Subject: Foam-printing robot for our house sites

Hello,

We build one-storey houses with poured concrete walls. The formwork takes our crews longer than the pour. We want a mobile construction 3D printing robot arm that drives over the floor slab and lays beads of two-part polyurethane foam, which then serve as the formwork. Our plant workshop will build three a year for our own sites and look after them. Repairs must work with parts we can buy freely or have made locally.

Walls start at the slab and go up to 3.5 m, some of them curved. From each stop we need at least 2.5 m of straight wall, within 10 mm of the plan. The tool flange must carry 14 kg and follow ISO 9409-1-50-4-M6, because we will fit other tools later.

The machine must pass a 1.6 m gap, its supply line trailing, and weigh no more than 2.7 t for our trailer. It should be printing half a day after unloading. The slab is level, smooth and free of steps. The machine must stand safely at full reach without props.

On site there is a 400 V three-phase 16 A socket and air at 6 bar. Our foam unit weighs 700 kg with its drums and delivers both components at 120 bar through heated hoses of 16 mm outside diameter. Moving about the slab must last an eight-hour shift without charging, and the machine must be able to move when unplugged.

We work under a tent, so it stays dry, but overspray sets on everything near the nozzle. We can't spend evenings scraping it off. If the power fails, nothing may drop and the foam must stop. ISO 10218 and ISO 3691-4 apply.

We can spend about €180,000 on each machine, bought parts and shop time included.

Regards,
Plant and equipment department

## Design

**From slab to 3.5 m: where the reach comes from**

I park with the wall 1.2 m from the arm's waist axis. The end of a 2.5 m stretch is then √(1.2² + 1.25²) = 1.73 m away.

| Layout | At the brief's limits | Result |
|---|---|---|
| Gantry over the slab | must be taken apart for the 1.6 m gap and aligned on every site | loses on set-up time |
| Arm on a fixed-height vehicle | upper arm and forearm need 2.24 m together just to touch both ends of the height range, fully straight | at 2.3 m the shoulder would need about 1,800 Nm |
| Arm on a lifting vehicle | 1.75 m is enough | chosen |

The links are 825 and 925 mm, with 150 mm from waist to shoulder and 110 mm from wrist to flange, so the flange reaches 2,010 mm. The lift travels 2.2 m and takes the shoulder from 0.91 to 3.11 m. About 1.4 m would just do. The rest keeps the elbow bent, away from the straight position.

**A stacker's mast**

A single-stage mast would stand about 3.2 m high at all times. Two stages fold to 2.5 m, and 1.1 m of ram stroke gives 2.2 m of lift through two leaf chains. The navigation post stands taller, at 4.1 m, so this saves no overall height, but it keeps the mast's steel lower while driving. The price is a second set of rollers.

- Lifting: about 700 kg rides on the carriage (estimated). With the inner mast, the rams need 2 × 6.9 + 1.5 = 15.3 kN. Two 56 mm bores do that at 31 bar; the relief valve opens at 50.
- Bending: the arm stretched ahead puts about 5.2 kNm on the mast. Each 120 × 60 × 12 channel has a section modulus of 85 cm³, so it sees about 31 MPa, low for S355.

**Standing without props**

Two legs with four load rollers and one steered drive wheel give three-point support. The lead-acid battery costs less than lithium, and its 430 kg is useful ballast.

- Forward, the stretched arm and payload tip with about 1.8 kNm. The battery alone holds 430 × 9.81 × 1.09 = 4.6 kNm.
- Sideways, the support narrows towards the rear wheel. The arm tips with about 0.9 kNm; battery, platform and equipment hold about 2.0 kNm (estimated).
- A skid under each rear corner, 10 mm off the slab, limits a sideways tilt.

The foam unit stays off the vehicle: 2.6 + 0.7 t would break the mass limit. A tether brings foam, air and mains. The battery feeds travel, steering and lift, so the machine also moves unplugged.

**An arm the workshop can repair**

A complete industrial arm would tie repairs to its maker. I build the arm from bought servo motors and reducers in our own castings. On the four large joints the motor sits beside a hollow reducer and drives it through a spur pair, so the motor cables pass through the middle.

The links beyond the shoulder weigh about 107 kg at a mean lever of 0.81 m (estimated), which is 850 Nm. The payload, 100 mm beyond the flange, adds 14 × 9.81 × 1.96 = 270 Nm.

| Axis | Need, Nm | Motor × gearing, before losses | Rated at joint |
|---|---|---|---|
| Waist | 190, at 1 rad/s² | 12 × 120.8 = 1,450 | 1,150 |
| Shoulder | 1,120 − 190 = 930 | 1,450 | 1,150 |
| Elbow | 325 | 5 × 109.5 = 547 | 460 |
| Forearm roll | 35 | 1.9 × 80 = 152 | 99 |
| Wrist bend | 35 | 1.3 × 80 = 104 | 65 |
| Flange roll | 14, load 100 mm off axis | 1.3 × 41 = 53 | 36 |

Without help the shoulder would run at 97% of its rating. A coil spring in the upper arm therefore pulls on a 50 mm crank. With the arm level it is compressed 84 mm at 46 N/mm, which gives about 190 Nm.

The forearm is a 7 mm wall at about 100 mm radius. Its bending stress stays under 2 MPa, so stiffness and sound casting set the wall.

**Travel and steering**

The wheel gives 280 Nm, or 2.2 kN at its 125 mm radius. Rolling takes about 0.5 kN. Turning the 80 mm wide wheel on the spot under some 12 kN takes about 190 Nm; the steering gives 230.

**A nozzle that must not set solid**

Two opposed jets meet in a PTFE chamber. A 4 mm rod with 50 mm stroke shuts them, wipes the chamber and pushes the mix out to the nozzle's tip. Its air cylinder pushes with 0.6 N/mm² × 804 mm² = 480 N. The component ports have different threads, M10 and M12, so their check valves can't be swapped. With like inlets the hoses still could be, so the polyol valve takes a JIC 6 fitting and the isocyanate valve a JIC 5; the hoses get ends to match.

If the air failed together with the power, nothing would push the rod shut. A check valve behind the air regulator therefore keeps 6 bar in a 1 l tank on the vehicle's right side, seen from the front. One stroke takes 0.04 l, and the tank falls to 7 / 1.04 − 1 = 5.7 bar. That still pushes with about 460 N, against the 150 N that 120 bar of foam put on the rod. For work on the head, the foam hoses are relieved and the site's air is uncoupled first; then a cock on the tank vents it together with the head's air hose.

The bracket holds the nozzle vertical when the flange axis leans 57° from straight down. This keeps the wrist well inside its range at both ends of the wall.

**Pieces for three machines a year**

Milling the shoulder from solid would start from a block of about 225 kg. Sand casting needs only a pattern and a core box, and suits the price.

| Pieces | Material | Process and what it asks |
|---|---|---|
| Legs, cross beam | S355 | flame-cut from 50 mm plate, welded |
| Body, deck | S235, drive shelf S355 | mostly laser-cut, some bent; the body is welded, the deck screwed on |
| Hood, side panels | DC01, 2 mm | laser-cut, hood bent, powder-coated |
| Mast uprights | S355 channel | sawn, drilled, welded |
| Carriage, platform | S355 and S235 | cut and welded; the arm's seat is faced afterwards |
| Arm base | cast iron | sand-cast; it doesn't swing, so its weight costs no torque |
| Shoulder, upper arm and cover, elbow, forearm | A356 | sand-cast with draft and 3 mm stock on the main machined faces |
| Gear plates, wrist fork and body | 6061-T6 | milled |
| Joint gears, pinions | 16MnCr5 | hobbed, case-hardened, ground |
| Steering gear | C45 | hobbed, teeth hardened |
| Crank, link, trunnion, tool flange | C45 | laser-cut or turned |
| Mixing block, chamber, nozzle | 6061-T6, PTFE, stainless 304 | milled or turned |
| Wraps, shroud, apron | fabric | cut and formed; cheap to replace |

Wheel drive, slewing ring, rams, power pack, battery, energy chains and the electronics except two small boards are bought.

**Hoses and cables**

The tether rises at the right side, seen from the front. An energy chain carries it over to a gallows on the carriage, and a sleeve leads on outside the arm to the head. The thick heated hoses stay outside the joints, where they can be changed without opening the arm.

**Building and servicing it**

1. Weld the chassis; fit rollers, wheel drive, battery, power pack and drives.
2. Bolt on deck and outer mast, fit the rams, then lower in the inner mast with its carriage.
3. Build the arm from the base outwards, each joint drive as a module; the wrist goes on complete.
4. Fit head, platform equipment, gallows and chain, then lay the hoses.

The battery slides out through the side wall once the panels are off. Slots with 3 mm of travel tension the wrist belts.

**Check against the brief**

| Target | Verdict |
|---|---|
| Wall from slab to 3.5 m | met by geometry: just under 4.0 m at the ends of the stretch; curved walls to be tested |
| 2.5 m of wall per stop | met by geometry only with the vehicle turned about 30° to the wall: 3.0 m at slab level, the worst height; hose freedom to be tested |
| Within 10 mm | to be tested; a navigation laser and a height sensor serve it; mast bending and joint play must be worked out first |
| 14 kg, ISO flange | met by calculation |
| 1.6 m gap | met for the machine: 1.38 m over chain and gallows, arm ahead; not shown for its supply line, which is drawn leading off ahead, 1.9 m wide with the first dolly: its run behind the vehicle must be laid out |
| 2.7 t | not shown: the pieces drawn and bought add up to about 2.6 t (estimated), too near the limit; to be summed piece by piece before release, with thinner body plates if it goes over, and to be weighed |
| Half-day set-up | to be tested |
| No props | met at rest by estimate; emergency braking to be tested |
| Site supplies | met for the machine: 16 A plug, 6 bar cylinder, 16 mm hoses; whether the foam unit can share the socket is to be tested, once the buyer has given its rated current |
| Eight-hour shift, moving unplugged | met by estimate: about 4.3 kWh of 12 kWh, with an hour's driving and half an hour's pumping |
| Power failure | met for the lift, which the holding valve keeps; not shown for the arm, whose brakes still need a holding torque set, at the shoulder motor over 930 / 120.8 = 7.7 Nm; met by calculation for the foam, even if the air supply fails too, because the tank still shuts the rod; how long it holds the rod shut is to be tested. An air hose torn between tank and head would still leave the rod without a push; this stays open until the cylinder has a closing spring that beats the foam's 150 N |
| Overspray | to be tested; the arm controller has a roof but no wrap, and needs one that leaves its cooling slots free |
| ISO 10218, ISO 3691-4 | missed as it stands: the one safety scanner looks only ahead, so it mustn't go to site without a fence round the work area, whose gate stops arm and vehicle when it opens. Still to be worked out are the gate's distance from the machine, which needs the measured stopping times of arm and vehicle, and how its signal reaches a vehicle that also moves unplugged |
| Repair with freely sold or local parts | to be confirmed: motors, reducers and gearboxes are of kinds on open sale, but the mounting sizes of the reducers and gearboxes must still be matched to a supplier's |
| €180,000 | not costed: quotes and shop hours must be added up before release; sand castings, cut plate, lead-acid battery and cloth covers serve it |

The model doesn't yet have the fence with its stopping gate, the supply line's run behind the vehicle, the arm brakes' holding torques, the foam cylinder's closing spring or the arm controller's wrap.

Other trade-offs: parked square to the wall, the upper arm would strike the transformer on the platform when it swings to that side for the low courses, so the arm controller must be set to bar that way. The outside hoses keep waist, forearm roll and flange roll well short of their full ranges. The energy chain rises to 4.7 m at full lift, so the tent must clear it (its height is still to be asked of the buyer), and it hides part of the navigation laser's view; which reflectors stay visible must be worked out. With 10 mm under the skids, the machine can't cross steps or steep ramps. Unloading is therefore unsolved: the machine needs lifting points, or the buyer's trailer a bed that lowers flat.

design.py (build123d, millimetres) builds the pieces and their assembly, and ends with product, the parts list, where each made piece names the folder of its shop programs. Its other words: bodies: what moves as one, the first standing still; joins: how the copies of a body hold; joints: a tree, each at 0 in the pose drawn; stops: copies that meet at the end of a range; loops: pins that close a linkage; couples: gears, screws, belts and cables; rolls: how it runs on the floor; springs: their two ends; cables: drawn only; order: each copy with the way it comes from, and how far; show: about six seconds of the product at work; along: threaded on before the wire is fixed; yearly: how many are made in a year; spec: the ratings, loads, sizes and flows of such a product; drives: what moves each axis; tools: tool points with their payload. Part 1 of 5:

FILE: design.py
"""Mobile foam-printing construction robot: a six-axis arm on the two-stage lift of a laser-guided stacker."""

import math
from bisect import bisect
from contextlib import contextmanager
from functools import cache, partial
from itertools import accumulate
from types import SimpleNamespace as Sizes

from build123d import *


# ---------------------------------------------------------------- materials and finishes
S235, S355, SHEET, C45, GEAR_STEEL = "mild steel S235", "structural steel S355", "steel DC01", "steel C45", "case-hardening steel 16MnCr5"
ALU, CAST_ALU, IRON, STAINLESS = "aluminium 6061-T6", "aluminium A356", "cast iron", "stainless steel 304"
WHITE, BLACK, BLUE, ORANGE, BROWN = "#e6e4da paint", "#181818 paint", "#27338c paint", "#dc8410 paint", "#2c2822 paint"
CLOTH, DARK, GREY = "#efede8 plastic", "#151515 plastic", "#55585c plastic"

# ---------------------------------------------------------------- fasteners
PITCH = {3: 0.5, 4: 0.7, 5: 0.8, 6: 1, 8: 1.25, 10: 1.5, 12: 1.75, 16: 2, 20: 2.5}
CLEAR = {3: 3.4, 4: 4.5, 5: 5.5, 6: 6.6, 8: 9, 10: 11, 12: 13.5, 16: 17.5, 20: 22}
HEAD = {3: 5.5, 4: 7, 5: 8.5, 6: 10, 8: 13, 10: 16, 12: 18, 16: 24, 20: 30}
SOCKET = {3: 2.5, 4: 3, 5: 4, 6: 5, 8: 6, 10: 8, 12: 10, 16: 14, 20: 17}
NUT = {6: (10, 5.2), 8: (13, 6.8), 12: (18, 10.8), 16: (24, 14.8), 20: (30, 18)}
LOCK_NUT_HEIGHT = {16: 19.6}
PRESS = {18: 0.024, 30: 0.028, 50: 0.034, 80: 0.04}  # interference up to each diameter: twice IT6
heavy_press, bearing_press = 0.07, 0.01  # of PTFE in aluminium, and of a ball bearing's seats (k5 and N7)
edge_break = 0.4  # on the cut edges of the plates and panels that a hand meets
play, seat_play = 0.04, 0.3  # clearance of a shaft that runs or slips in, and of a gear plate in its milled seat
# A pinion slips over its motor's key, and a screw in the shaft's centre thread clamps it against the shoulder
shaft_end = Sizes(play=0.02, lead_in=1, short=1, screw=16, thread=14)  # short: how far the shaft ends inside its pinion
end_washers = {22: Sizes(d=28, t=3.5, m=5), 16: Sizes(d=22, t=3.5, m=5), 14: Sizes(d=20, t=3, m=4)}  # by shaft

# ---------------------------------------------------------------- chassis
half_width, chassis_top, body_top = 545, 70, 1840
leg = Sizes(w=140, t=50, tip=-750, root=260, nose=25, window=(76, 164), axles=(-665, -585), set_screw=54)
leg_x = half_width - leg.w / 2
roller = Sizes(d=70, w=70, axle=20, sleeve=34)
beam_front = -130
floor = Sizes(t=20, corner=725, rear=1045, rear_half=328, notch=215)  # rear end
plinth = Sizes(half=330, y0=-30, y1=220, t=80)
wall_t = 12
wall_in = half_width - wall_t
bulkhead = Sizes(t=5, r=8, wing=120, back=255, recess=335)
bulkhead_line = [(-wall_in, 122.5), (-337.5, 122.5), (-337.5, 257.5), (337.5, 257.5), (337.5, 122.5), (wall_in, 122.5)]
battery_door = Sizes(y0=266, y1=584, top=1000)  # the battery slides out through either side wall
skid = Sizes(w=60, h=40, at=(490, 660))  # one under each rear corner, 10 off the slab, as on every three-point truck
niche = Sizes(x=345, t=20, top=820)
partition = Sizes(y=590, t=6, window=(660, 90, 30), windows=(785, 1765))
shelf = Sizes(z=400, t=20)
deck_t = 10
deck_top = body_top + deck_t
deck_screws = [(s * (half_width - wall_t / 2), y) for s in (-1, 1) for y in (160, 340, 520, 700)]
hood = Sizes(t=2, r=3, z0=40, screw_y=703, screw_z=(120, 950, 1760))
hood_line = [(546, 686), (546, 731), (333, 1049), (-333, 1049), (-546, 731), (-546, 686)]
panel_t = 2
panel_outline = [(0, 25), (495, 25), (682, 667), (285, body_top), (0, body_top)]
panel_screws = [(130, z) for z in (320, 680, 1000, 1400, 1760)] + [(620, 667), (400, 1300)]
corner_outline = [(498, 25), (684, 25), (684, 450), (622, 450)]  # it closes what the blue panel leaves of the battery's door
corner_screws = [(650, 130), (655, 410)]
sill_screws = [(y, chassis_top - floor.t / 2) for y in (470, 560)]  # into the floor plate's edge
tether_screws, regulator_screws = [(150, 860), (230, 860)], [(215, 1075), (215, 1205)]
tank_screws = [(420, 1026), (420, 1266)]
stop = Sizes(x=503, z=1145, w=84, h=200, deep=125, t=5, r=6, ears=52, base=6, notch=210)
guard_line = [(-stop.deep, stop.h / 2), (-stop.t / 2, stop.h / 2), (-stop.t / 2, -stop.h / 2), (-stop.deep, -stop.h / 2)]
scanner_at, sensor_at = (448, 165), (-470, 205)

# ---------------------------------------------------------------- travel and steering
steer_y, wheel_d, wheel_w = 820, 250, 80
slew = Sizes(bore=90, split=150, d=210, t=25, inner=56, outer=93.5, holes=12)  # crossed roller ring RU148
steer_gear = Sizes(module=3, wheel=84, pinion=18, w=27, hub=3, hub_d=140, bore=50, shaft=22, backlash=0.2)
steer_centres = steer_gear.module * (steer_gear.wheel + steer_gear.pinion) / 2
gear_top = shelf.z - slew.t - 1
drive_top = gear_top - steer_gear.w - steer_gear.hub
battery = Sizes(w=830, deep=306, h=627, y=425, lugs=[(x, y) for x in (-437, 437) for y in (-110, 110)])  # DIN 43531 tray
pack_at, pack_feet = (-290, 740), [(x, y) for x in (-75, 75) for y in (-75, 75)]
# Units on the partition: x, z, width, height, depth, grams, what is bought.
unit_base = 6
vehicle_units = {
    "Traction drive": (300, 1050, 150, 200, 90, 2800, "AC traction inverter 48 V 250 A with brake output and encoder input"),
    "Pump drive": (-300, 1300, 150, 200, 90, 2800, "AC pump inverter 48 V 250 A with valve outputs"),
    "Steering drive": (100, 1050, 110, 160, 60, 1100, "steering servo drive 48 V 40 A with brake output"),
    "Main contactor": (-100, 1050, 110, 130, 80, 1500, "line contactor 48 V 300 A with a 250 A main fuse, a 40 A branch fuse, and a 15 A control fuse ahead of its contact"),
    "Converter": (-60, 1300, 110, 180, 60, 1300, "DC converter 48 V to 24 V 15 A"),
    "Vehicle computer": (260, 1550, 260, 200, 80, 3200, "vehicle controller 24 V 40 W with CAN and Ethernet"),
    "Safety controller": (-60, 1580, 140, 120, 100, 700, "two-channel safety controller 24 V 6 W"),
}

# ---------------------------------------------------------------- mast and lift
channel = Sizes(w=120, h=60, t=12, y=10)
mast_front, mast_back = channel.y - channel.w / 2, channel.y + channel.w / 2
outer = Sizes(x=290, z0=170, z1=2400, switches=(330, 2110))  # a mast roller covers each switch 20 before the ram's end
inner = Sizes(x=225, z0=985, z1=3155, rollers=(1055, 1685))
mast_foot = Sizes(x0=210, x1=333, t=20, screws=[(311, -12), (252, 10), (230, 195)])
low_tie, inner_tie = Sizes(z=225, h=45, t=30), Sizes(z=1110, h=50)
yoke = Sizes(t=20, half=335, upper_z=2305, screws=[(x, 300) for x in (-290, -210, 210, 290)])
mast_bracket = Sizes(t=50, outline=[(250, 830), (440, 830), (440, 925), (385, 925), (385, 975), (250, 975)], screw=(410, 875))
ram = Sizes(x=285, y=170, d=70, bore=56, rod=40, top=2330, gland=30, piston=40, spigot=30)
mast_down, mast_up = 700, 400  # the carriage goes twice as far
head_t = 25
sheave = Sizes(x=92, r=57, w=36, z=3075, sleeve=36, hanger=10, bolt=16)
anchor = Sizes(m=16, shank=80, lift=35)  # its two nuts set the chain's length
sheave_y = channel.y + sheave.r
stub = Sizes(spigot=25, collar=56, collar_w=18, journal=40, w=34.5)
mast_roller_d = channel.w - 2 * channel.t - 0.6
encoder_at = (0, 190)

# ---------------------------------------------------------------- carriage and platform
platform = Sizes(x0=-430, x1=550, y0=-1030, y1=-75, z0=1632, beam=(100, 40, 6), t=8)
platform_under = platform.z0 + platform.beam[0]
platform_top = platform_under + platform.t
carriage = Sizes(x=160, t=15, top=2330, rollers=(1700, 2270), anchor_z=1900)
feet = Sizes(x=480, y=(-815, -400), tube=60, wall=4, z=1520, plate=90, t=8)
seat = Sizes(at=(-225, -830), w=390, t=18, bolts=[(x, y) for x in (-160, 160) for y in (-160, 160)], dowels=[(120, 175), (-120, -175)], jacks=[(120, -175), (-120, 175)],
             clamps=[(x, y) for x in (-60, 60) for y in (-175, 175)])
rack = Sizes(x0=-260, x1=350, y0=-425, y1=-115, post=40, top=2345, t=6, r=8, skirt=42)
rack_posts = [(x, y) for x in (rack.x0 + 20, rack.x1 - 20) for y in (rack.y0 + 36, rack.y1 - 36)]
rack_line = [(rack.y0, rack.top - rack.skirt), (rack.y0, rack.top - rack.t / 2), (rack.y1, rack.top - rack.t / 2), (rack.y1, rack.top - rack.skirt)]
controller = Sizes(at=(45, -270), w=520, deep=258, h=550, feet=[(x, y) for x in (-170, 170) for y in (-143, 143)])
cabinet = Sizes(at=(455, -285), w=190, deep=360, h=480, feet=[(x, y) for x in (-45, 45) for y in (-125, 125)])
transformer = Sizes(at=(415, -716), w=266, deep=400, h=530, feet=[(x, y) for x in (-70, 70) for y in (-150, 150)])  # under the shroud
junction_at = (-130, 1682)
earth_at = {"deck": (505, 345), "platform": (385, -285), "cabinet": (-115, 230), "door": (-115, 150)}
gallows = Sizes(x=215, y=-270, tube=50, wall=3, z=3395, x0=-250, x1=830, brace=40, brace_tube=40, reach=400, foot=160, foot_t=10)
chain = Sizes(x=720, w=200, h=70, cheek=16, pitch=91, turn=15, play=7.5, fixed_z=1865, rising=23, falling=6, pin=24)
chain_headings = [0] * chain.rising + list(range(chain.turn, 180, chain.turn)) + [180] * chain.falling
chain_moving_y = gallows.y - gallows.tube / 2 - 6 - chain.h / 2
chain_fixed_y = chain_moving_y + sum(chain.pitch * math.sin(math.radians(a)) for a in chain_headings)
chain_moving_z = chain.fixed_z + (chain.rising - chain.falling) * chain.pitch
chain_screws = [(x, chain.pitch / 2) for x in (-60, 60)]
chain_foot = Sizes(t=6, r=8, x0=370, x1=830, holes=[(410, 250), (480, 250)])
chain_foot_line = [(215, deck_top + 3), (chain_fixed_y - chain.h / 2 - 3, deck_top + 3), (chain_fixed_y - chain.h / 2 - 3, deck_top + 78)]
tether = Sizes(d=130, at=(680, 190), z=915, t=5, r=6, ring=78)
tether_line = [(half_width + panel_t + 2.5, 825), (half_width + panel_t + 2.5, tether.z), (770, tether.z)]
floor_chain = Sizes(line=[(0, 130, 194), (0, 0, 194), (0, -175, 180), (14, -395, 132), (33, -645, 103), (54, -1000, 100), (63, -1720, 100)], links=32)  # from its dolly
dolly = Sizes(w=300, deep=70, t=6, z=85, castor=125, screws=[(-90, 0), (90, 0)], places=[(1220, -1400, 15), (1640, -2908, -10)])

# ---------------------------------------------------------------- navigation post
post = Sizes(y=385, column=(200, 250, 5), column_top=2680, cap=10, lower=(120, 3), joint=3455, upper=(150, 2), top=3995, flange=190, t=6, bolts=86)
panel_at = (430, 590)

# ---------------------------------------------------------------- arm
shoulder_height, shoulder_offset, upper_arm, forearm, flange_reach = 550, 150, 825, 925, 110
pose = Sizes(waist=-60, shoulder=83, elbow=85, wrist=-45)  # from straight ahead and straight up
stock = 3  # machining allowance on the castings
seat_depth = 5

# Servo motors with brake and multi-turn encoder, to the usual 130, 100 and 60 flanges
motors = {
    "Main motor": Sizes(w=130, corner=82.5, pcd=145, m=8, flange=12, pilot=110, lip=6, shaft=22, out=34, key=6, length=190, grams=9500, rating="400 V 3 kW 12 Nm"),
    "Elbow motor": Sizes(w=100, corner=65, pcd=115, m=6, flange=10, pilot=95, lip=3, shaft=16, out=28, key=5, length=160, grams=4800, rating="400 V 1.5 kW 5 Nm"),
    "Roll motor": Sizes(w=60, corner=40, pcd=70, m=4, flange=7, pilot=50, lip=3, shaft=14, out=22, key=5, length=140, grams=2000, rating="400 V 600 W 1.9 Nm"),
    "Wrist motor": Sizes(w=60, corner=40, pcd=70, m=4, flange=7, pilot=50, lip=3, shaft=14, out=19, key=5, length=120, grams=1500, rating="400 V 400 W 1.3 Nm"),
}
# Joint modules: an offset motor, a spur pair in a gear plate, a hollow reducer and a cable tube
main_joint = Sizes(name="Main", motor="Main motor", plate=175, t=45, back=15, rim=163, rim_m=10, rim_screw=50, opening=150, module=2, wheel=69, pinion=21, gear_w=18, chamber=74,
                   flange=125, flange_t=22, pilot=100, lip=6, ring=113, ring_m=10, ring_n=12, ring_screw=40, output=85, h=60, out_ring=62, out_m=10, out_screw=35,
                   hollow=62, key=8, tube=48, tube_bore=38, tube_flange=52, tube_ring=40, tube_m=8, ratio=36.75, grams=20500, reducer="hollow cycloidal reducer 1176 Nm 36.75:1")
elbow_joint = Sizes(name="Elbow", motor="Elbow motor", plate=140, t=38, back=12, rim=130, rim_m=8, rim_screw=45, opening=119, module=1.5, wheel=74, pinion=22, gear_w=15, chamber=60,
                    flange=102, flange_t=18, pilot=80, lip=5, ring=91, ring_m=8, ring_n=10, ring_screw=30, output=68, h=50, out_ring=50, out_m=8, out_screw=30,
                    hollow=54, key=8, tube=40, tube_bore=32, tube_flange=40, tube_ring=31, tube_m=5, ratio=32.54, grams=11000, reducer="hollow cycloidal reducer 490 Nm 32.54:1")
roll_joint = Sizes(name="Roll", motor="Roll motor", plate=94, t=30, back=10, rim=86.5, rim_m=6, rim_screw=35, opening=78, module=1.5, wheel=40, pinion=25, gear_w=11, chamber=40,
                   flange=74, flange_t=14, pilot=55, lip=4, ring=65, ring_m=5, ring_n=8, ring_screw=25, output=45, h=42, out_ring=34, out_m=6, out_screw=25,
                   hollow=40, key=6, tube=30, tube_bore=24, tube_flange=31, tube_ring=24, tube_m=4, ratio=50, grams=3200, reducer="hollow strain wave reducer unit size 32 50:1")
backlash, key_r = 0.1, 0.5
hub_over, hub_root = 11, 0.8  # how much thicker than its shaft a pinion's hub is, and the chamfer at its root
tube_flange_t = 8

base = Sizes(r=183, draft=1.5, wall=10, top=262, rim=25, foot_t=25, nose=215, nose_w=200, nose_h=215, window=(130, 110), window_z=120, screws=[(y, z) for y in (-76, 76) for z in (-62, 0, 62)])
waist_seat = base.top - seat_depth
waist_face = waist_seat + main_joint.t + main_joint.h
# The links' own frames: x along the link, z along the axes of shoulder and elbow.
shoulder = Sizes(r=183, wall=11, skirt=305, floor=20, top=738, top_r=97, face=160, rim=30, back=-188)
column_rows = [(302, -183, 183, -183, 183, 2, 0), (345, -183, 183, -182, 180, 2, 0), (420, -182, 190, -168, 152, 2.1, 0), (520, -174, 180, -146, 138, 2.3, 0),
               (620, -148, 150, -124, 122, 2.3, 0), (700, -108, 110, -104, 104, 2.1, 0), (741, -98, 98, -98, 98, 2, 0)]
cover = Sizes(d=190, t=5, opening=150, ring=85, n=6)
gasket = Sizes(t=1.5, squeezed=1.2)
tub = Sizes(r0=165, r1=140, inner=204, rim=330, outer=392, wall=9, cover_wall=6, round=25, crown=45, draft=2, hub_floor=(20, 17), ribs=(400, 560), pad=255, pads=[(x, y) for x in (248, 298) for y in (-40, 40)])
tub_screws = [(14 - tub.r0, 0), (upper_arm + tub.r1 - 14, 0)] + [(x, s * y) for x, y in ((-40, 146), (200, 145), (430, 138), (660, 131), (855, 123)) for s in (-1, 1)]
elbow = Sizes(r=147, wall=9, face=167, rim=25, back=-135, neck=101, nose=160, pad=-153, pad_d=120, pad_top=110, cover_rim=17)
tube = Sizes(r=102, tip_r=88, wall=7, skirt=188, floor=14, end=700, opening=140, rim=26, ring=79, angles=(0, 28, -28, 180, 152, 208), dowels=(14, 194))
roll_seat = elbow.nose - seat_depth
roll_face = roll_seat + roll_joint.t + roll_joint.h
# Balancer: a crank on the shoulder's cable tube draws a rod against a coil spring of 46 N/mm, which takes 190 Nm off the level arm
balancer = Sizes(crank=50, link=150, z=293, t=20, pin=16, link_t=12, rod=30, rod_length=490, guide=(228, 318), guide_h=100, seat=493, wire=12, outer=76, coils=17, free=400)
link_z = balancer.z + balancer.t + 1
rod_z = link_z + balancer.link_t / 2  # rod and spring lie in the plane of the link, whose eye sits in a fork of the rod
rod_fork = Sizes(gap=balancer.link_t + 1, deep=23)
rod_pin = balancer.crank * math.cos(math.radians(pose.shoulder)) + math.sqrt(balancer.link**2 - (balancer.crank * math.sin(math.radians(pose.shoulder))) ** 2)
spring_length = round(rod_pin + balancer.seat - balancer.guide[1], 1)

# Wrist, under the wrap
wrist = Sizes(flange=180, half=75, gap=42, head=66, root=48, flange_t=16, gap_from=825, box=750, box_w=60, pocket=40, cover_t=20, belt_room=60, hub_way=26, belt_z=78, belt_w=10, teeth=24, pitch=5, shaft=12, take_up=3, counterbore=7.5)
wrist_screws = [(x, s * y) for x, y in ((722, 39), (820, 39), (967, 43)) for s in (-1, 1)]
bend_unit = Sizes(flange=107, body=86, output=63, ring=48.5, out_ring=18, z=(37, 43, 56, 66), ratio=80)
turn_unit = Sizes(flange=79, pilot=60, output=50, ring=35.5, out_ring=10, z=(40, 62, 72, 90, 94), shaft=8, ratio=41, dowel=5, dowel_at=[(19.5, 0)])
hand = Sizes(half=40, bore=52, way=40, set_screw=(0, -34))
trunnion = Sizes(z=(28, 40, 46, 55, 66), journal=55, collar=60, bearing=72, seat=28)
mitre = Sizes(module=1.5, teeth=20, heel=15, toe=10, hub=28, hub_d=18, set_screw=(0, 23))
tool_flange = Sizes(d=63, ring=25, pilot=31.5, pilot_deep=10, dowel=6)  # ISO 9409-1-50-4-M6

# Foam head: opposed jets meet in a PTFE chamber; a control rod shuts them and wipes chamber and nozzle to the tip, before the mix can cure.
# At 6 bar the cylinder gives 480 N, and 120 bar push on the rod with 150 N.
head = Sizes(out=96, t=6, r=8, w=66, leg=52, cylinder=(48, 94), block=(70, 50, 44), rod=4, stroke=50, jets=14, nozzle=16, stud=12,
             bolts=[(x, y) for x in (-16.25, 16.25) for y in (-16.25, 16.25)])  # ISO 21287, bore 32
chamber = Sizes(d=10, top=4, length=27, jet=2)
flange_tilt = 180 - pose.shoulder - pose.elbow - pose.wrist  # of the flange's axis from straight down

wrap_gap, cloth_t = 0.1, 1
base_wrap_rows = [(-20, -209, 209, -209, 209, 8, 0), (40, -210, 210, -210, 210, 7, 0), (90, -208, 208, -208, 208, 3.6, 0), (150, -197, 197, -197, 197, 2.3, 0), (200, -185, 185, -185, 185, 2, 0), (240, -183.8, 183.8, -183.8, 183.8, 2, 0)]
sleeve_rows = [(240, -102.1, 102.1, -102.1, 102.1, 2, 0), (290, -102.1, 102.1, -102.1, 102.1, 2, 0), (380, -107, 103, -104, 104, 2, 0), (470, -103, 107, -103, 103, 2.1, 0), (570, -105, 101, -104, 104, 2.3, 0),
               (690, -98, 102, -107, 107, 2.8, 0), (800, -100, 96, -109, 109, 3.2, 0), (900, -96, 96, -110, 110, 3.4, 0), (1035, -94, 94, -110, 110, 3.4, 0)]
sleeve = Sizes(start=272, split=800, slot=48, end=(85, "z"))
shroud = Sizes(hem=platform_top + 6, folds=(0, 14, 3, 22, 5, 30, 8, 18), slope=11)
apron_fold = 3
apron_outline = [(545, 0), (545, 45), (400, 330), (330, 420), (60, 520), (-40, 505), (-90, 400), (-40, 280), (35, 150), (190, 100), (290, 100), (305, 0)]
apron_window = [(20, 330), (85, 260), (280, 195), (345, 320), (290, 385), (75, 470)]

# Boards
brake_board = Sizes(w=110, h=80, t=1.6, way=38, plugs=44, holes=[(x, y) for x in (-50, 50) for y in (-35, 35)])
valve_board = Sizes(w=70, h=50, t=1.6, holes=[(x, y) for x in (-30, 30) for y in (-20, 20)])
valve_plugs = {"supply": (22, 8), "command": (22, -8), "safety": (-22, 8), "valve": (-22, -8)}
standoff = 10

# ---------------------------------------------------------------- drawing helpers
pieces, makers = {}, {}
CUT, COMMON = Mode.SUBTRACT, Mode.INTERSECT


def made(name, material, finish=None, **more):
    """Enters the function below it as a piece that the shop makes."""
    def enter(maker):
        pieces[name] = {"folder": name.lower().replace(" ", "_"), "material": material, **({"finish": finish} if finish else {}), **more}
        makers[name] = cache(maker)
        return makers[name]
    return enter


def bought(name, what, finish=None, grams=None, **more):
    """Enters the function below it as a bought piece."""
    def enter(maker):
        pieces[name] = {"bought": what, **({"finish": finish} if finish else {}), **({"grams": round(grams)} if grams else {}), **more}
        makers[name] = cache(maker)
        return makers[name]
    return enter


def tight(d, grade=1.0):
    """A shaft that is pressed into a hole of d; grade: 1.6 for an H7 hole."""
    return d + grade * next(more for limit, more in PRESS.items() if d <= limit)


def polar(r, angle):
    return r * math.cos(math.radians(angle)), r * math.sin(math.radians(angle))


def ring(r, n, start=0.0):
    return [polar(r, start + 360 * k / n) for k in range(n)]


def moved(spots, x=0.0, y=0.0):
    return [(u + x, v + y) for u, v in spots]


def both_sides(spots):
    return [(s * x, y) for s in (-1, 1) for x, y in spots]


def symmetric(half):
    """A whole outline from its +x half."""
    return half + [(-x, y) for x, y in reversed(half) if x]


def block(x0, x1, y0, y1, z0, z1, r=0.0, mode=Mode.ADD):
    box = Solid.make_box(x1 - x0, y1 - y0, z1 - z0, Plane((x0, y0, z0)))
    add(box.fillet(r, box.edges().filter_by(Axis.Z)) if r else box, mode=mode)


def boss(d, z0, z1, spots=((0, 0),), plane=Plane.XY, top=None, mode=Mode.ADD):
    """Round bosses on a plane, from z0 to z1 along its normal; top: the diameter at z1 if they taper."""
    feet = [Plane(plane.from_local_coords((x, y, z0)), plane.x_dir, plane.z_dir * (1 if z1 > z0 else -1)) for x, y in spots]
    add([Solid.make_cone(d / 2, top / 2, abs(z1 - z0), f) if top else Solid.make_cylinder(d / 2, abs(z1 - z0), f) for f in feet], mode=mode)


hole = partial(boss, mode=CUT)


def tapped(m, face, end, spots=((0, 0),), plane=Plane.XY):
    """Blind threads from face to end, drilled three pitches deeper."""
    hole(m, face, end, spots, plane)
    hole(round(m - PITCH[m] + 0.01, 1), face, end + math.copysign(3 * PITCH[m], end - face), spots, plane)


def threads(m, face, end, spots=((0, 0),), plane=Plane.XY, male=False):
    return [{"male": male, "d": m, "pitch": PITCH[m], "from": list(plane.from_local_coords((x, y, face))), "to": list(plane.from_local_coords((x, y, end)))} for x, y in spots]


def prism(outline, z0, z1, r=0.0, plane=Plane.XY, mode=Mode.ADD):
    """An outline of corners, rounded by r, extruded from z0 to z1."""
    face = Face(Wire.make_polygon([(x, y, 0) for x, y in outline]))
    face = face.fillet_2d(r, face.vertices()) if r else face
    add(Solid.extrude(plane.offset(z0) * face, plane.z_dir * (z1 - z0)), mode=mode)


def turned(profile, plane=Plane.XY, mode=Mode.ADD):
    """A profile of (radius, height) revolved about the plane's normal; a third number rounds that corner."""
    face = Face(Wire.make_polygon([(p[0], 0, p[1]) for p in profile]))
    for p in (p for p in profile if len(p) > 2):
        face = face.fillet_2d(p[2], [min(face.vertices(), key=lambda v: (Vector(v) - Vector(p[0], 0, p[1])).length)])
    add(plane * Solid.revolve(face, 360, Axis.Z), mode=mode)


def pear(r0, r1, length):
    """The outline round two circles on the x axis."""
    a = math.degrees(math.acos((r0 - r1) / length))
    p, q = Vector(polar(r0, a)), Vector(polar(r1, a)) + Vector(length, 0)
    p2, q2 = Vector(p.X, -p.Y), Vector(q.X, -q.Y)
    return Face(Wire([Edge.make_three_point_arc(p, (-r0, 0), p2), Edge.make_line(p2, q2), Edge.make_three_point_arc(q2, (length + r1, 0), q), Edge.make_line(q, p)]))


def folded(line, t, r, z0, z1):
    """Sheet of thickness t bent along a middle line, with inside radius r, from z0 to z1."""
    points = [Vector(p) for p in line]
    ways = [(b - a).normalized() for a, b in zip(points, points[1:])]
    lefts = [Vector(-w.Y, w.X) for w in ways]
    edges, ends = [], []
    for side in (t / 2, -t / 2):
        here = first = points[0] + lefts[0] * side
        for k, corner in enumerate(points[1:-1]):
            turn = math.atan2(ways[k].cross(ways[k + 1]).Z, ways[k].dot(ways[k + 1]))
            radius = math.copysign(r + t / 2, turn)
            centre = corner - ways[k] * radius * math.tan(turn / 2) + lefts[k] * radius
            arc = [centre - n.normalized() * (radius - side) for n in (lefts[k], lefts[k] + lefts[k + 1], lefts[k + 1])]
            edges += [Edge.make_line(here, arc[0]), Edge.make_three_point_arc(*arc)]
            here = arc[2]
        last = points[-1] + lefts[-1] * side
        edges.append(Edge.make_line(here, last))
        ends.append((first, last))
    section = Face(Wire(edges + [Edge.make_line(a, b) for a, b in zip(*ends)]))
    add(Solid.extrude(Pos(0, 0, z0) * section, (0, 0, z1 - z0)))


def break_rims(sheet, t, more=()):
    """Breaks both rims and both ends of a folded sheet of thickness t."""
    rims, width = sheet.faces().filter_by(Plane.XY).group_by(Axis.Z), sheet.part.bounding_box().size.Z
    ends = sheet.faces().filter_by(GeomType.PLANE).filter_by(lambda face: abs(face.area - t * width) < 0.1)
    chamfer([*(edge for face in rims[0] + rims[-1] + ends for edge in face.edges() if edge.length > t + 0.1), *more], edge_break)


def break_edges(plate):
    """Breaks the outline and the windows on both faces of a flat plate, or on both ends of a sawn section."""
    faces = plate.faces().filter_by(Plane.XY).sort_by(Axis.Z)
    chamfer([edge for face in (faces[0], faces[-1]) for wire in face.wires() if len(wire.edges()) > 1 for edge in wire.edges()], edge_break)


def square_tube(w, h, wall, z0, z1):
    block(-w / 2, w / 2, -h / 2, h / 2, z0, z1, 2 * wall)
    block(wall - w / 2, w / 2 - wall, wall - h / 2, h / 2 - wall, z0, z1, wall, CUT)


def channel_bar(w, h, wall, length):
    block(-w / 2, w / 2, 0, h, 0, length)
    block(wall - w / 2, w / 2 - wall, wall, h, 0, length, mode=CUT)


def involute(m, teeth, slack):
    """Half the angle of a 20 degree tooth, in degrees, by radius."""
    pitch = m * teeth / 2
    roll = lambda r: math.tan(a := math.acos(min(pitch * math.cos(math.radians(20)) / r, 1))) - a
    return lambda r: math.degrees((math.pi * m / 2 - slack) / (2 * pitch) + roll(pitch) - roll(r))


def gear_outline(m, teeth, slack=backlash):
    """Involute teeth, the first on +x."""
    pitch, half, step = m * teeth / 2, involute(m, teeth, slack), 360 / teeth
    tip, low, root = pitch + m, pitch - 0.85 * m, pitch - 1.25 * m
    foot = half(low) + math.degrees(0.2 * m / root)
    edges = []
    for c in (k * step for k in range(teeth)):
        up, down = ([polar(r, c + s * half(r)) for r in (low, pitch, tip)] for s in (-1, 1))
        edges += [Edge.make_line(polar(root, c - foot), up[0]), Edge.make_three_point_arc(*up), Edge.make_line(up[2], down[2]), Edge.make_three_point_arc(*down[::-1]),
                  Edge.make_line(down[0], polar(root, c + foot)), Edge.make_line(polar(root, c + foot), polar(root, c + step - foot))]
    return Face(Wire(edges))


def key_top(shaft, key):
    """How far a DIN 6885 keyway in a hub reaches from the axis."""
    return shaft / 2 + {5: 2.3, 6: 2.8, 8: 3.3, 10: 3.3}[key]


def keyed_bore(d, key, z0, z1):
    hole(d, z0, z1)
    block(0, key_top(d, key), -key / 2, key / 2, z0, z1, key_r, CUT)


def shaft_key(d, key, z0, z1):
    block(d / 2 - 2, key_top(d, key) - 0.3, 0.01 - key / 2, key / 2 - 0.01, z0, z1, key_r + 0.1)


def motor_shaft(d, shoulder, tip):
    """A motor's shaft end, with its lead-in and its centre thread."""
    r, back = (d - shaft_end.play) / 2, math.copysign(1, shoulder - tip)
    turned([(0, shoulder), (r, shoulder), (r, tip + back * shaft_end.lead_in), (r - shaft_end.lead_in, tip), (0, tip)])
    hole(end_washers[d].m, tip, tip + back * shaft_end.thread)


def centre_thread(d, shoulder, tip):
    return threads(end_washers[d].m, tip, tip + math.copysign(shaft_end.thread, shoulder - tip))


def section(x, y0, y1, z0, z1, n, mid, slope, side):
    """The outline across X at x: y0 to y1 wide at height mid, z0 to z1 high. n: 2 an ellipse, 3 full, 6 nearly square; (above, below) if they differ. Both halves lean in from mid by slope, the draft."""
    y, half, edges = (y0 + y1) / 2, (y1 - y0) / 2, []
    for high, power in zip((z1 - mid, z0 - mid), n if isinstance(n, tuple) else (n, n)):
        if abs(high) < 1e-6:
            edges.append(Edge.make_line((x, y1, mid), (x, y0, mid)))
            continue
        lean = min(slope * abs(high), 0.6 * half)
        turns = [k * math.pi / 400 for k in range(401)]
        rise = [abs(math.sin(t)) ** (2 / power) if 0 < k < 400 else 0 for k, t in enumerate(turns)]
        fine = [Vector(x, y + (half - lean * r) * math.copysign(abs(math.cos(t)) ** (2 / power), math.cos(t)), mid + high * r) for t, r in zip(turns, rise)]
        run = [0, *accumulate((b - a).length for a, b in zip(fine, fine[1:]))]
        spots = [(bisect(run, s := run[-1] * k / 12) - 1, s) for k in range(1, 12)]
        points = [fine[0], *(fine[i] + (fine[i + 1] - fine[i]) * ((s - run[i]) / (run[i + 1] - run[i])) for i, s in spots), fine[-1]]
        ways = [Vector(0, -lean, way * high).normalized() * (run[-1] / 12) for way in (1, -1)]
        edges.append(Edge.make_spline(points, ways, parameters=list(range(13)), scale=False))
    return Wire([edges[side < 0], Edge.make_line((x, y0, mid), (x, y1, mid))] if side else edges)


def rounded(s, depth, how):
    """Rows that close the end s over depth: a "dome", a barrel about "y" or "z" (which narrows at its tip, for draft), or "flat" with an edge of that radius."""
    x, y0, y1, z0, z1, n, mid = s
    y, out = (y0 + y1) / 2, []
    for f in (0.12, 0.2, 0.3, 0.4, 0.5, 0.6, 0.7, 0.8, 0.87, 0.93, 0.97, 0.99, 1):
        fy, fz = {"dome": (f, f), "y": (1, f), "z": (f, 1 - (1 - f) ** 4 * 1.3), "flat": (1, 1)}[how]
        edge = abs(depth) * (1 - f) * (how == "flat")
        out.append((x + depth * (1 - math.sqrt(1 - f * f)), y + (y0 - y) * fy + edge, y + (y1 - y) * fy - edge, mid + (z0 - mid) * fz + edge, mid + (z1 - mid) * fz - edge, n, mid))
    return out


def even(rows):
    """Rows at even steps, on curves that pass through the given ones and never overshoot them: a loft through uneven sections bulges."""
    flat = [(*r[:5], *(r[5] if isinstance(r[5], tuple) else (r[5], r[5])), r[6]) for r in rows]
    steps = [math.hypot(b[0] - a[0], max(abs(v - u) for u, v in zip(a[1:5], b[1:5]))) for a, b in zip(flat, flat[1:])]
    rates = [[(v - u) / h for u, v in zip(a, b)] for a, b, h in zip(flat, flat[1:], steps)]
    slopes = [rates[0], *([2 * p * q / (p + q) if p * q > 0 else 0 for p, q in zip(a, b)] for a, b in zip(rates, rates[1:])), rates[-1]]
    out, count = [], min(max(round(sum(steps) / 15), 20), 40)
    for i in range(count):
        s, k = i * sum(steps) / (count - 1), 0
        while k < len(steps) - 1 and s > steps[k]:
            s, k = s - steps[k], k + 1
        t, h = s / steps[k], steps[k]
        r = [(1 + 2 * t) * (1 - t) ** 2 * a + t * (1 - t) ** 2 * h * p + t * t * (3 - 2 * t) * b + t * t * (t - 1) * h * q for a, b, p, q in zip(flat[k], flat[k + 1], slopes[k], slopes[k + 1])]
        out.append((*r[:5], (r[5], r[6]), r[7]))
    return out


def laid(rows, wall, start, end, past):
    rows = [(*r[:5], r[5] if len(r) > 5 else 2.5, r[6] if len(r) > 6 else (r[3] + r[4]) / 2) for r in rows]
    if wall:
        slope = lambda k, i: (rows[min(k + 1, len(rows) - 1)][i] - rows[max(k - 1, 0)][i]) / (rows[min(k + 1, len(rows) - 1)][0] - rows[max(k - 1, 0)][0])
        rows = [(r[0], *(r[i] + wall * math.hypot(1, slope(k, i)) * (1 if i % 2 else -1) for i in range(1, 5)), *r[5:]) for k, r in enumerate(rows)]
    for way, how in ((1, start), (-1, end)):
        first, rest = (rows[0], rows[1:]) if way > 0 else (rows[-1], rows[-2::-1])
        first = (first[0] + way * (wall if how else -past * bool(wall)), *first[1:])
        rows = ((rounded(first, way * max(how[0] - wall, 1), how[1]) if how else [first]) + rest)[::way]
    return even(rows)


def body(rows, wall=0.0, start=None, end=None, side=0, past=1.0, draft=1.5, at=Plane.XY):
    """A smooth solid along X through rows (x, y0, y1, z0, z1, n, mid); n and mid may be left off; mid = z0 (a flat bottom) is for solid bodies with square or dome ends only.
    start, end: (depth, "dome", "y", "z" or "flat") closes that end inside the first or last x, round or with an edge radius, and the next row lies further in than depth; None cuts it square and leaves it open.
    With wall: the room inside, which runs past an open end. side: 1 or -1 gives only what lies above or below mid; a room then reaches 1 past it, so that a half shell is the one less the other. at: where X, Y and Z lie."""
    rows = [(*r[:6], r[6] - side * bool(wall)) for r in laid(rows, wall, start, end, past)]
    near = [(rows[max(k - 1, 0)], rows[min(k + 1, len(rows) - 1)]) for k in range(len(rows))]
    steep = [min(math.hypot(1, max(abs(b[1] - a[1]), abs(b[2] - a[2])) / (b[0] - a[0])), 4) for a, b in near]
    return Solid.make_loft([at * section(*r, math.tan(math.radians(draft)) * s, side) for r, s in zip(rows, steep)])


# ---------------------------------------------------------------- standard parts
def make_screw(m, length):
    with BuildPart() as p:
        turned([(0, -length), (m / 2 - 0.4, -length), (m / 2, 0.4 - length), (m / 2, 0), (HEAD[m] / 2, 0), (HEAD[m] / 2, 0.9 * m), (HEAD[m] / 2 - 0.1 * m, m), (0, m)])
        prism(ring(SOCKET[m] / math.sqrt(3), 6), 0.45 * m, m, mode=CUT)
    return p.part


def make_button_screw(m, length):
    r, h = {5: (4.75, 2.75), 6: (5.25, 3.3), 8: (7, 4.4)}[m]
    with BuildPart() as p:
        turned([(0, -length), (m / 2, -length), (m / 2, 0), (r, 0), (r, 0.15 * h), (0.8 * r, 0.6 * h), (0.45 * r, h), (0, h)])
        prism(ring(0.36 * m, 6), 0.35 * h, h, mode=CUT)
    return p.part


def make_countersunk_screw(m, length):
    r = 1.12 * m
    with BuildPart() as p:
        turned([(0, -length), (m / 2 - 0.4, -length), (m / 2, 0.4 - length), (m / 2, m / 2 - r), (r, 0), (0, 0)])
        prism(ring(0.36 * m, 6), -0.4 * m, 0, mode=CUT)
    return p.part


def make_end_washer(size):
    bore, sink = size.m / 2 + 0.15, 1.12 * size.m
    with BuildPart() as p:
        turned([(bore, 0), (size.d / 2, 0), (size.d / 2, size.t - 1), (size.d / 2 - 1, size.t), (sink, size.t), (bore, size.t + bore - sink)])
    return p.part


for washer in end_washers.values():
    bought(f"End washer {washer.d}", f"countersunk shaft end washer {washer.d} x {washer.t} for M{washer.m}", "blackened steel", material=C45)(partial(make_end_washer, washer))


def make_set_screw(m, length):
    with BuildPart() as p:
        turned([(0, -length), (0.34 * m, -length), (m / 2, 0.16 * m - length), (m / 2, 0), (0, 0)])
        prism(ring(0.29 * m, 6), -0.4 * m, 0, mode=CUT)
    return p.part


def make_nut(m):
    with BuildPart() as p:
        prism(ring(NUT[m][0] / math.sqrt(3), 6), 0, NUT[m][1])
        hole(m, 0, NUT[m][1])
    return p.part


def make_lock_nut(m):
    flats, high = NUT[m]
    with BuildPart() as p:
        add(make_nut(m))
        turned([(m / 2, high), (0.47 * flats, high), (0.4 * flats, LOCK_NUT_HEIGHT[m]), (m / 2, LOCK_NUT_HEIGHT[m])])
    return p.part


def make_cable_bush(d, length):
    r = d / 2 + 0.04
    with BuildPart() as p:
        turned([(r - 4, -3, 1), (r + 4, -3, 1), (r + 4, 0), (r, 0), (r, length - 0.5), (r - 0.5, length), (r - 4, length, 1)])
    return p.part


lug_t = 2


@bought("Earth lug", "ring terminal M6 for 6 mm2, on a toothed washer", "nickel", 4)
def make_earth_lug():
    with BuildPart() as p:
        boss(12, 0, lug_t)
        block(0, 10, -3, 3, 0, lug_t)
        block(8, 20, -3, 3, 0, 6, 1)
        hole(CLEAR[6], 0, lug_t)
    return p.part


def make_ring(bore, d, length):
    with BuildPart() as p:
        boss(d, 0, length)
        if bore:
            hole(bore, 0, length)
    return p.part


def ears(w, h):
    return [(x, y) for x in (14 - w / 2, w / 2 - 14) for y in (-h / 2 - 10, h / 2 + 10)]


def make_unit(w, h, deep):
    """A cased electrical unit on a base plate with four ears, its fins in front and its terminals below."""
    with BuildPart() as p:
        block(-w / 2, w / 2, -h / 2 - 20, h / 2 + 20, 0, unit_base, 4)
        block(-w / 2, w / 2, -h / 2, h / 2, unit_base, deep, 6)
        for k in range(-2, 3):
            block(k * w / 7 - 3, k * w / 7 + 3, -h / 6, h / 2 - 12, deep - 5, deep, mode=CUT)
        block(-w / 3, w / 3, 10 - h / 2, 34 - h / 2, deep, deep + 10, 2)
        hole(CLEAR[6], 0, unit_base, ears(w, h))
    return p.part


# ---------------------------------------------------------------- chassis
@made("Leg", S355, WHITE)
def make_leg():
    w, middle = leg.w / 2, sum(leg.axles) / 2
    with BuildPart() as p:
        prism(symmetric([(w, leg.root), (w, leg.tip + leg.nose), (w - leg.nose, leg.tip)]), 0, leg.t, 1)
        block(-leg.window[0] / 2, leg.window[0] / 2, middle - leg.window[1] / 2, middle + leg.window[1] / 2, 0, leg.t, 4, CUT)
        axle_z = roller.d / 2 - chassis_top + leg.t
        hole(roller.axle, -w, w, [(y, axle_z) for y in leg.axles], Plane.YZ)
        hole(14, -w, w, [(middle, axle_z + 8)], Plane.YZ)  # takes a bar for jacking
        hole(8, leg.t, axle_z, [(leg.set_screw, y) for y in leg.axles])
        tapped(10, -leg.tip, -leg.tip - 20, [(0, leg.t / 2)], Plane.XZ)  # for a towing eye
        break_edges(p)
    return p.part


@made("Cross beam", S355, WHITE)
def make_cross_beam():
    with BuildPart() as p:
        block(leg.w - half_width, half_width - leg.w, beam_front, leg.root, 0, leg.t)
        block(-200, 200, 10, 190, 0, leg.t, 30, CUT)  # under the plinth
        break_edges(p)
    return p.part


@made("Plinth", S235, WHITE)
def make_plinth():
    with BuildPart() as p:
        block(-plinth.half, plinth.half, plinth.y0, plinth.y1, 0, plinth.t, 10)
        block(-190, 190, 35, 155, 0, plinth.t, 30, CUT)
        tapped(16, plinth.t, plinth.t - 30, both_sides(mast_foot.screws))
        break_edges(p)
    return p.part


def rear_outline(half):
    return [(half, floor.corner), (floor.rear_half, floor.rear)]


@made("Floor plate", S235, WHITE)
def make_floor_plate():
    with BuildPart() as p:
        prism(symmetric([(half_width, leg.root), *rear_outline(half_width)]), 0, floor.t)
        hole(2 * floor.notch, 0, floor.t, [(0, steer_y)])
        block(-floor.notch, floor.notch, steer_y, floor.rear, 0, floor.t, mode=CUT)
        block(-350, 350, battery.y - 105, battery.y + 105, 0, floor.t, 30, CUT)  # drains the battery bay
        hole(10, 0, floor.t, moved(battery.lugs, 0, battery.y))
        for s in (-1, 1):
            tapped(6, s * half_width, s * (half_width - 12), [(y, floor.t / 2) for y, _ in sill_screws], Plane.YZ)
        break_edges(p)
    return p.part


@made("Skid", S235, WHITE)
def make_skid():
    with BuildPart() as p:
        block(-skid.w / 2, skid.w / 2, -skid.w / 2, skid.w / 2, 0, skid.h)
    return p.part


@made("Side wall", S235, WHITE)
def make_side_wall():
    with BuildPart() as p:
        block(0, floor.corner, chassis_top, body_top, 0, wall_t)
        block(battery_door.y0, battery_door.y1, 0, battery_door.top, 0, wall_t, 30, CUT)
        block(170, 340, 1290, 1570, 0, wall_t, 30, CUT)  # service window
        block(0, bulkhead.wing, stop.z - stop.notch / 2, stop.z + stop.notch / 2, 0, wall_t, mode=CUT)
        hole(6, 0, wall_t, panel_screws + corner_screws + regulator_screws + tank_screws + [(hood.screw_y, z) for z in hood.screw_z])
        hole(8, 0, wall_t, tether_screws)
        tapped(6, -body_top, 14 - body_top, [(y, wall_t / 2) for x, y in deck_screws if x > 0], Plane.XZ)
        break_edges(p)
    return p.part


scanner_screws, sensor_screws = moved([(-62, 0), (62, 0)], *scanner_at), moved([(-34, 0), (34, 0)], *sensor_at)
stop_screws = [(0, -stop.ears), (0, stop.ears)]


@made("Bulkhead", S235, WHITE)
def make_bulkhead():
    wing = (-bulkhead.wing, -bulkhead.wing - bulkhead.t)
    with BuildPart() as p:
        folded(bulkhead_line, bulkhead.t, bulkhead.r, chassis_top, body_top)
        hole(5, *wing, scanner_screws + sensor_screws + both_sides(moved(stop_screws, stop.x, stop.z)), Plane.XZ)
        hole(CLEAR[12], *wing, both_sides([mast_bracket.screw]), Plane.XZ)
        hole(20, *wing, both_sides([(stop.x, stop.z)]) + [sensor_at, scanner_at], Plane.XZ)
        for x0, x1, z0, z1 in ((410, 480, 250, 325), (-480, -440, 340, 420)):
            block(x0, x1, bulkhead.wing, bulkhead.wing + bulkhead.t, z0, z1, mode=CUT)
        hole(40, -bulkhead.back, -bulkhead.back - bulkhead.t, both_sides([(ram.x, 780)]), Plane.XZ)  # for the rams' hoses
    return p.part


@made("Niche cheek", S235, WHITE)
def make_niche_cheek():
    with BuildPart() as p:
        block(0, bulkhead.wing, chassis_top, niche.top - niche.t, 0, niche.t)
        break_edges(p)
    return p.part


@made("Niche cap", S235, WHITE)
def make_niche_cap():
    with BuildPart() as p:
        block(0, wall_in - niche.x, 0, bulkhead.wing, 0, niche.t)
    return p.part


@made("Partition", S235, WHITE)
def make_partition():
    with BuildPart() as p:
        block(-wall_in, wall_in, chassis_top, body_top, 0, partition.t)
        w, h, r = partition.window
        for z in partition.windows:
            block(-w / 2, w / 2, z - h / 2, z + h / 2, 0, partition.t, r, CUT)
        hole(6, 0, partition.t, [s for x, z, w, h, *_ in vehicle_units.values() for s in moved(ears(w, h), x, z)])
    return p.part


@bought("Edge trim", "rubber edge trim for 6 mm plate, joined to a ring", "black rubber", material="rubber EPDM")
def make_edge_trim():
    w, h, r = partition.window
    with BuildPart() as p:
        for grow, z0, z1, mode in ((4, -3, 0, Mode.ADD), (0.04, 0, partition.t, Mode.ADD), (-3, -3, partition.t, CUT)):
            block(-w / 2 - grow, w / 2 + grow, -h / 2 - grow, h / 2 + grow, z0, z1, r + grow, mode)
    return p.part


steer_motor_screws, slew_screws = ring(50, 4, 45), ring(slew.outer, slew.holes, 15)


@made("Drive shelf", S355, WHITE)
def make_drive_shelf():
    with BuildPart() as p:
        prism(symmetric([(wall_in, partition.y + partition.t), *rear_outline(wall_in)]), 0, shelf.t)
        hole(slew.split, 0, shelf.t, [(0, steer_y)])
        hole(CLEAR[8], 0, shelf.t, moved(slew_screws, 0, steer_y))
        hole(70, 0, shelf.t, [(steer_centres, steer_y)])
        hole(8, 0, shelf.t, moved(steer_motor_screws, steer_centres, steer_y) + moved(pack_feet, *pack_at))
    return p.part


operator_panel_screws = [(x, y) for x in (-70, 70) for y in (-118, 118)]
deck_ways = [(0, post.y), (panel_at[0], 540), (440, 400), (-440, 400), (-150, 330)]  # for cables


@made("Deck", S235, WHITE)
def make_deck():
    front = [(bulkhead.recess, bulkhead.back), (bulkhead.recess, bulkhead.wing), (half_width, bulkhead.wing)]
    with BuildPart() as p:
        prism(symmetric(front + rear_outline(half_width)), 0, deck_t)
        hole(CLEAR[6], 0, deck_t, deck_screws)
        hole(10, 0, deck_t, yoke.screws + chain_foot.holes)
        hole(6, 0, deck_t, moved(operator_panel_screws, *panel_at) + [earth_at["deck"]])
        hole(60, 0, deck_t, deck_ways)
        break_edges(p)
    return p.part


vents = Sizes(half=200, h=8, z=[z0 + 24 * k for z0 in (520, 1500) for k in range(6)])


def folded_hood():
    with BuildPart() as p:
        folded(hood_line, hood.t, hood.r, hood.z0, deck_top)
        hole(CLEAR[6], -600, 600, [(hood.screw_y, z) for z in hood.screw_z], Plane.YZ)
        for z in vents.z:
            block(-vents.half, vents.half, floor.rear, floor.rear + 10, z, z + vents.h, mode=CUT)
    return p.part


@made("Hood", SHEET, WHITE)
def make_hood():
    with BuildPart() as p:
        add(folded_hood())
        back = p.faces().sort_by(Axis.Y)[-1]
        break_rims(p, hood.t, [edge for vent in back.inner_wires() for edge in vent.edges()])
    return p.part


@made("Side panel", SHEET, BLUE)
def make_side_panel():
    with BuildPart() as p:
        prism(panel_outline, 0, panel_t, 10)
        block(-50, bulkhead.wing - 10, stop.z - stop.notch / 2, stop.z + stop.notch / 2, 0, panel_t, 40, CUT)
        hole(CLEAR[6], 0, panel_t, panel_screws + sill_screws[:1] + regulator_screws + tank_screws)
        hole(CLEAR[8], 0, panel_t, tether_screws)
        break_edges(p)
    return p.part


@made("Corner panel", SHEET, WHITE)
def make_corner_panel():
    with BuildPart() as p:
        prism(corner_outline, 0, panel_t, 5)
        hole(CLEAR[6], 0, panel_t, corner_screws + sill_screws[1:])
        break_edges(p)
    return p.part


@made("Stop guard", S235, WHITE)
def make_stop_guard():
    with BuildPart() as p:
        folded(guard_line, stop.t, stop.r, -stop.w / 2, stop.w / 2)
        prism([(40, -stop.w / 2), (40, stop.w / 2), (-stop.deep, stop.w / 2), (-stop.deep, -stop.w / 2)], -stop.h, stop.h, 35, Plane.XZ, COMMON)
        hole(CLEAR[5], -stop.t, 0, [(z, x) for x, z in stop_screws], Plane.YZ)
        hole(20, -stop.t, 0, plane=Plane.YZ)
    return p.part


@bought("Stop box", "emergency stop button 24 V, two NC contacts, in a box", "#d9a514 plastic", 220)
def make_stop_box():
    with BuildPart() as p:
        block(-20, 20, -stop.ears - 9, stop.ears + 9, 0, stop.base, 6)
        block(-36, 36, -36, 36, 0, 95, 8)
        hole(CLEAR[5], 0, stop.base, stop_screws)
    return p.part


@bought("Stop knob", "emergency stop button 24 V, two NC contacts, in a box", "#b01818 plastic", 30)
def make_stop_knob():
    with BuildPart() as p:
        turned([(0, 95), (13, 95), (13, 113), (20, 113), (20, 130, 9), (0, 130)])
    return p.part


@bought("Scanner", "safety laser scanner 24 V 8 W", "#d9b514 plastic", 1000)
def make_scanner():
    with BuildPart() as p:
        block(-72, 72, -14, 14, 0, 5, 6)
        prism([(-51, 0), (51, 0), (51, 105), (-51, 105)], -75, 15, 22, Plane.XZ)
        hole(CLEAR[5], 0, 5, [(-62, 0), (62, 0)])
    return p.part


@bought("Scanner window", "safety laser scanner 24 V 8 W", DARK, 200)
def make_scanner_window():
    with BuildPart() as p:
        boss(94, 15, 77, [(0, 55)], Plane.XZ, top=76)
    return p.part


@bought("Leg sensor", "optical distance sensor 24 V 2 W", GREY, 250)
def make_leg_sensor():
    with BuildPart() as p:
        block(-42, 42, -10, 10, 0, 5, 5)
        block(-26, 26, -40, 40, 0, 55, 10)
        boss(34, 55, 60)
        hole(CLEAR[5], 0, 5, [(-34, 0), (34, 0)])
    return p.part


@bought("Operator panel", "vehicle operator panel 24 V 10 W with radio", "#2a2c33 plastic", 2500)
def make_operator_panel():
    with BuildPart() as p:
        block(-90, 90, -130, 130, 0, 5, 8)
        turned([(0, 5), (100, 5), (100, 120, 70), (0, 120)])
        block(-90, 90, -130, 130, 0, 130, mode=COMMON)
        hole(CLEAR[6], 0, 5, operator_panel_screws)
    return p.part


@made("Roller axle", C45, "zinc steel")
def make_roller_axle():
    r, end = (roller.axle - play) / 2, leg.w / 2
    with BuildPart() as p:
        turned([(0, -end), (r - 1, -end), (r, 1 - end), (r, end - 1), (r - 1, end), (0, end)])
        tapped(8, end, end - 12)  # for a puller
    return p.part


load_roller = "load roller 70 x 70, polyurethane on two 6204 bearings"  # it lies within the leg's height


@bought("Load roller", load_roller, "#33302b plastic", 900)
def make_load_roller():
    r, w = roller.d / 2, roller.w / 2
    with BuildPart() as p:
        turned([(roller.sleeve / 2 + 0.05, -w), (r, -w, 3), (r, w, 3), (roller.sleeve / 2 + 0.05, w)])
    return p.part


@bought("Roller sleeve", load_roller, "steel", 300)
def make_roller_sleeve():
    w, end = roller.w / 2 + 0.1, leg.window[0] / 2 - 0.3
    with BuildPart() as p:
        boss(roller.sleeve, -end, end)
        for s in (-1, 1):
            boss(roller.sleeve + 8, s * w, s * end)
        hole(roller.axle, -end, end)
    return p.part


# ---------------------------------------------------------------- travel, steering and supply
wheel_drive = "wheel drive: AC motor 48 V 2 kW at 1500 rpm, gearbox 25:1, 24 V spring brake, encoder, wheel 250 x 80"
drive_screws = ring(slew.inner, slew.holes)


@bought("Wheel drive", wheel_drive, "dark grey paint", 42000, threads=threads(8, drive_top, drive_top - 18, drive_screws))
def make_wheel_drive():
    axle = [(0, wheel_d / 2)]
    with BuildPart() as p:
        boss(180, drive_top - 22, drive_top)
        block(wheel_w / 2 + 0.2, 80, -65, 65, wheel_d / 2, drive_top - 22)
        boss(190, wheel_w / 2 + 0.2, 80, axle, Plane.YZ)
        boss(150, 80, 165, axle, Plane.YZ)
        boss(110, 165, 190, axle, Plane.YZ)
        boss(120, -wheel_w / 2 - 0.2, 80, axle, Plane.YZ)
        boss(140, -52, -wheel_w / 2 - 0.2, axle, Plane.YZ)
        hole(50, drive_top - 22, drive_top)
        hole(8, drive_top, drive_top - 18, drive_screws)
    return p.part

@bought("Drive wheel", wheel_drive, "#8a5a20 plastic", 9000)
def make_drive_wheel():
    with BuildPart() as p:
        turned([(60.05, -wheel_w / 2), (wheel_d / 2, -wheel_w / 2, 8), (wheel_d / 2, wheel_w / 2, 8), (60.05, wheel_w / 2)])
    return p.part


@bought("Slewing ring outer", "crossed roller bearing RU148", "steel", 3000, threads=threads(8, slew.t, 0, slew_screws))
def make_slewing_ring_outer():
    r = slew.split / 2
    with BuildPart() as p:
        turned([(r, 0), (slew.d / 2, 0), (slew.d / 2, slew.t), (r, slew.t), (r, 17), (r + 5, 12), (r, 7)])
        hole(8, 0, slew.t, slew_screws)
    return p.part


@bought("Slewing ring inner", "crossed roller bearing RU148", "steel", 1900)
def make_slewing_ring_inner():
    r = slew.split / 2 - 0.1
    with BuildPart() as p:
        turned([(slew.bore / 2, -1), (r, -1), (r, 7), (r + 5, 12), (r, 17), (r, slew.t - 1), (slew.bore / 2, slew.t - 1)])
        hole(CLEAR[8], -1, slew.t, drive_screws)
    return p.part


@made("Steering gear", C45, "blackened steel")
def make_steering_gear():
    with BuildPart() as p:
        extrude(gear_outline(steer_gear.module, steer_gear.wheel, steer_gear.backlash), steer_gear.w)
        boss(steer_gear.hub_d + 4 * steer_gear.hub, steer_gear.w, steer_gear.w + steer_gear.hub, top=steer_gear.hub_d)
        hole(steer_gear.bore, 0, steer_gear.w + steer_gear.hub)
        hole(CLEAR[8], 0, steer_gear.w + steer_gear.hub, drive_screws)
    return p.part


@made("Steering pinion", GEAR_STEEL, "steel")
def make_steering_pinion():
    with BuildPart() as p:
        extrude(gear_outline(steer_gear.module, steer_gear.pinion, steer_gear.backlash), steer_gear.w)
        keyed_bore(steer_gear.shaft, 6, 0, steer_gear.w)
    return p.part


steering_motor = "planetary gear motor 48 V 400 W 50:1 with 24 V brake and absolute encoder"


@bought("Steering motor", steering_motor, "black paint", 5500)
def make_steering_motor():
    with BuildPart() as p:
        block(-45, 45, -45, 45, 0, 10, 6)
        boss(69.5, -shelf.t, 0)
        boss(80, 10, 210)
        boss(66, 210, 250)
        hole(CLEAR[8], 0, 10, steer_motor_screws)
        hole(25.1, -shelf.t, 30)
        hole(35.1, 20, 30)
    return p.part


steer_shoulder = drive_top + steer_gear.w - shelf.z - shelf.t
steer_tip = steer_shoulder - steer_gear.w + shaft_end.short


@bought("Steering shaft", steering_motor, "steel", 400, threads=centre_thread(steer_gear.shaft, steer_shoulder, steer_tip))
def make_steering_shaft():
    with BuildPart() as p:
        boss(25, steer_shoulder, 25)
        boss(35, 20.1, 29.9)
        motor_shaft(steer_gear.shaft, steer_shoulder, steer_tip)
        shaft_key(steer_gear.shaft, 6, steer_tip + 2, steer_shoulder - 2)
    return p.part


@bought("Battery", "lead-acid traction battery 48 V 250 Ah in a steel tray, with its plug", "dark grey paint", 430000)
def make_battery():
    w, deep = battery.w / 2, battery.deep / 2
    with BuildPart() as p:
        block(-w, w, -deep, deep, 0, battery.h, 8)
        block(-w - 42, w + 42, -135, 135, 0, 10, 6)
        block(8 - w, w - 8, 8 - deep, deep - 8, battery.h - 30, battery.h, mode=CUT)
        boss(28, battery.h - 30, battery.h - 10, [(x, y) for x in range(-363, 364, 66) for y in (-70, 70)])
        boss(22, battery.h - 30, battery.h, [(-140, 0), (-70, 0)])
        hole(CLEAR[10], 0, 10, battery.lugs)
    return p.part
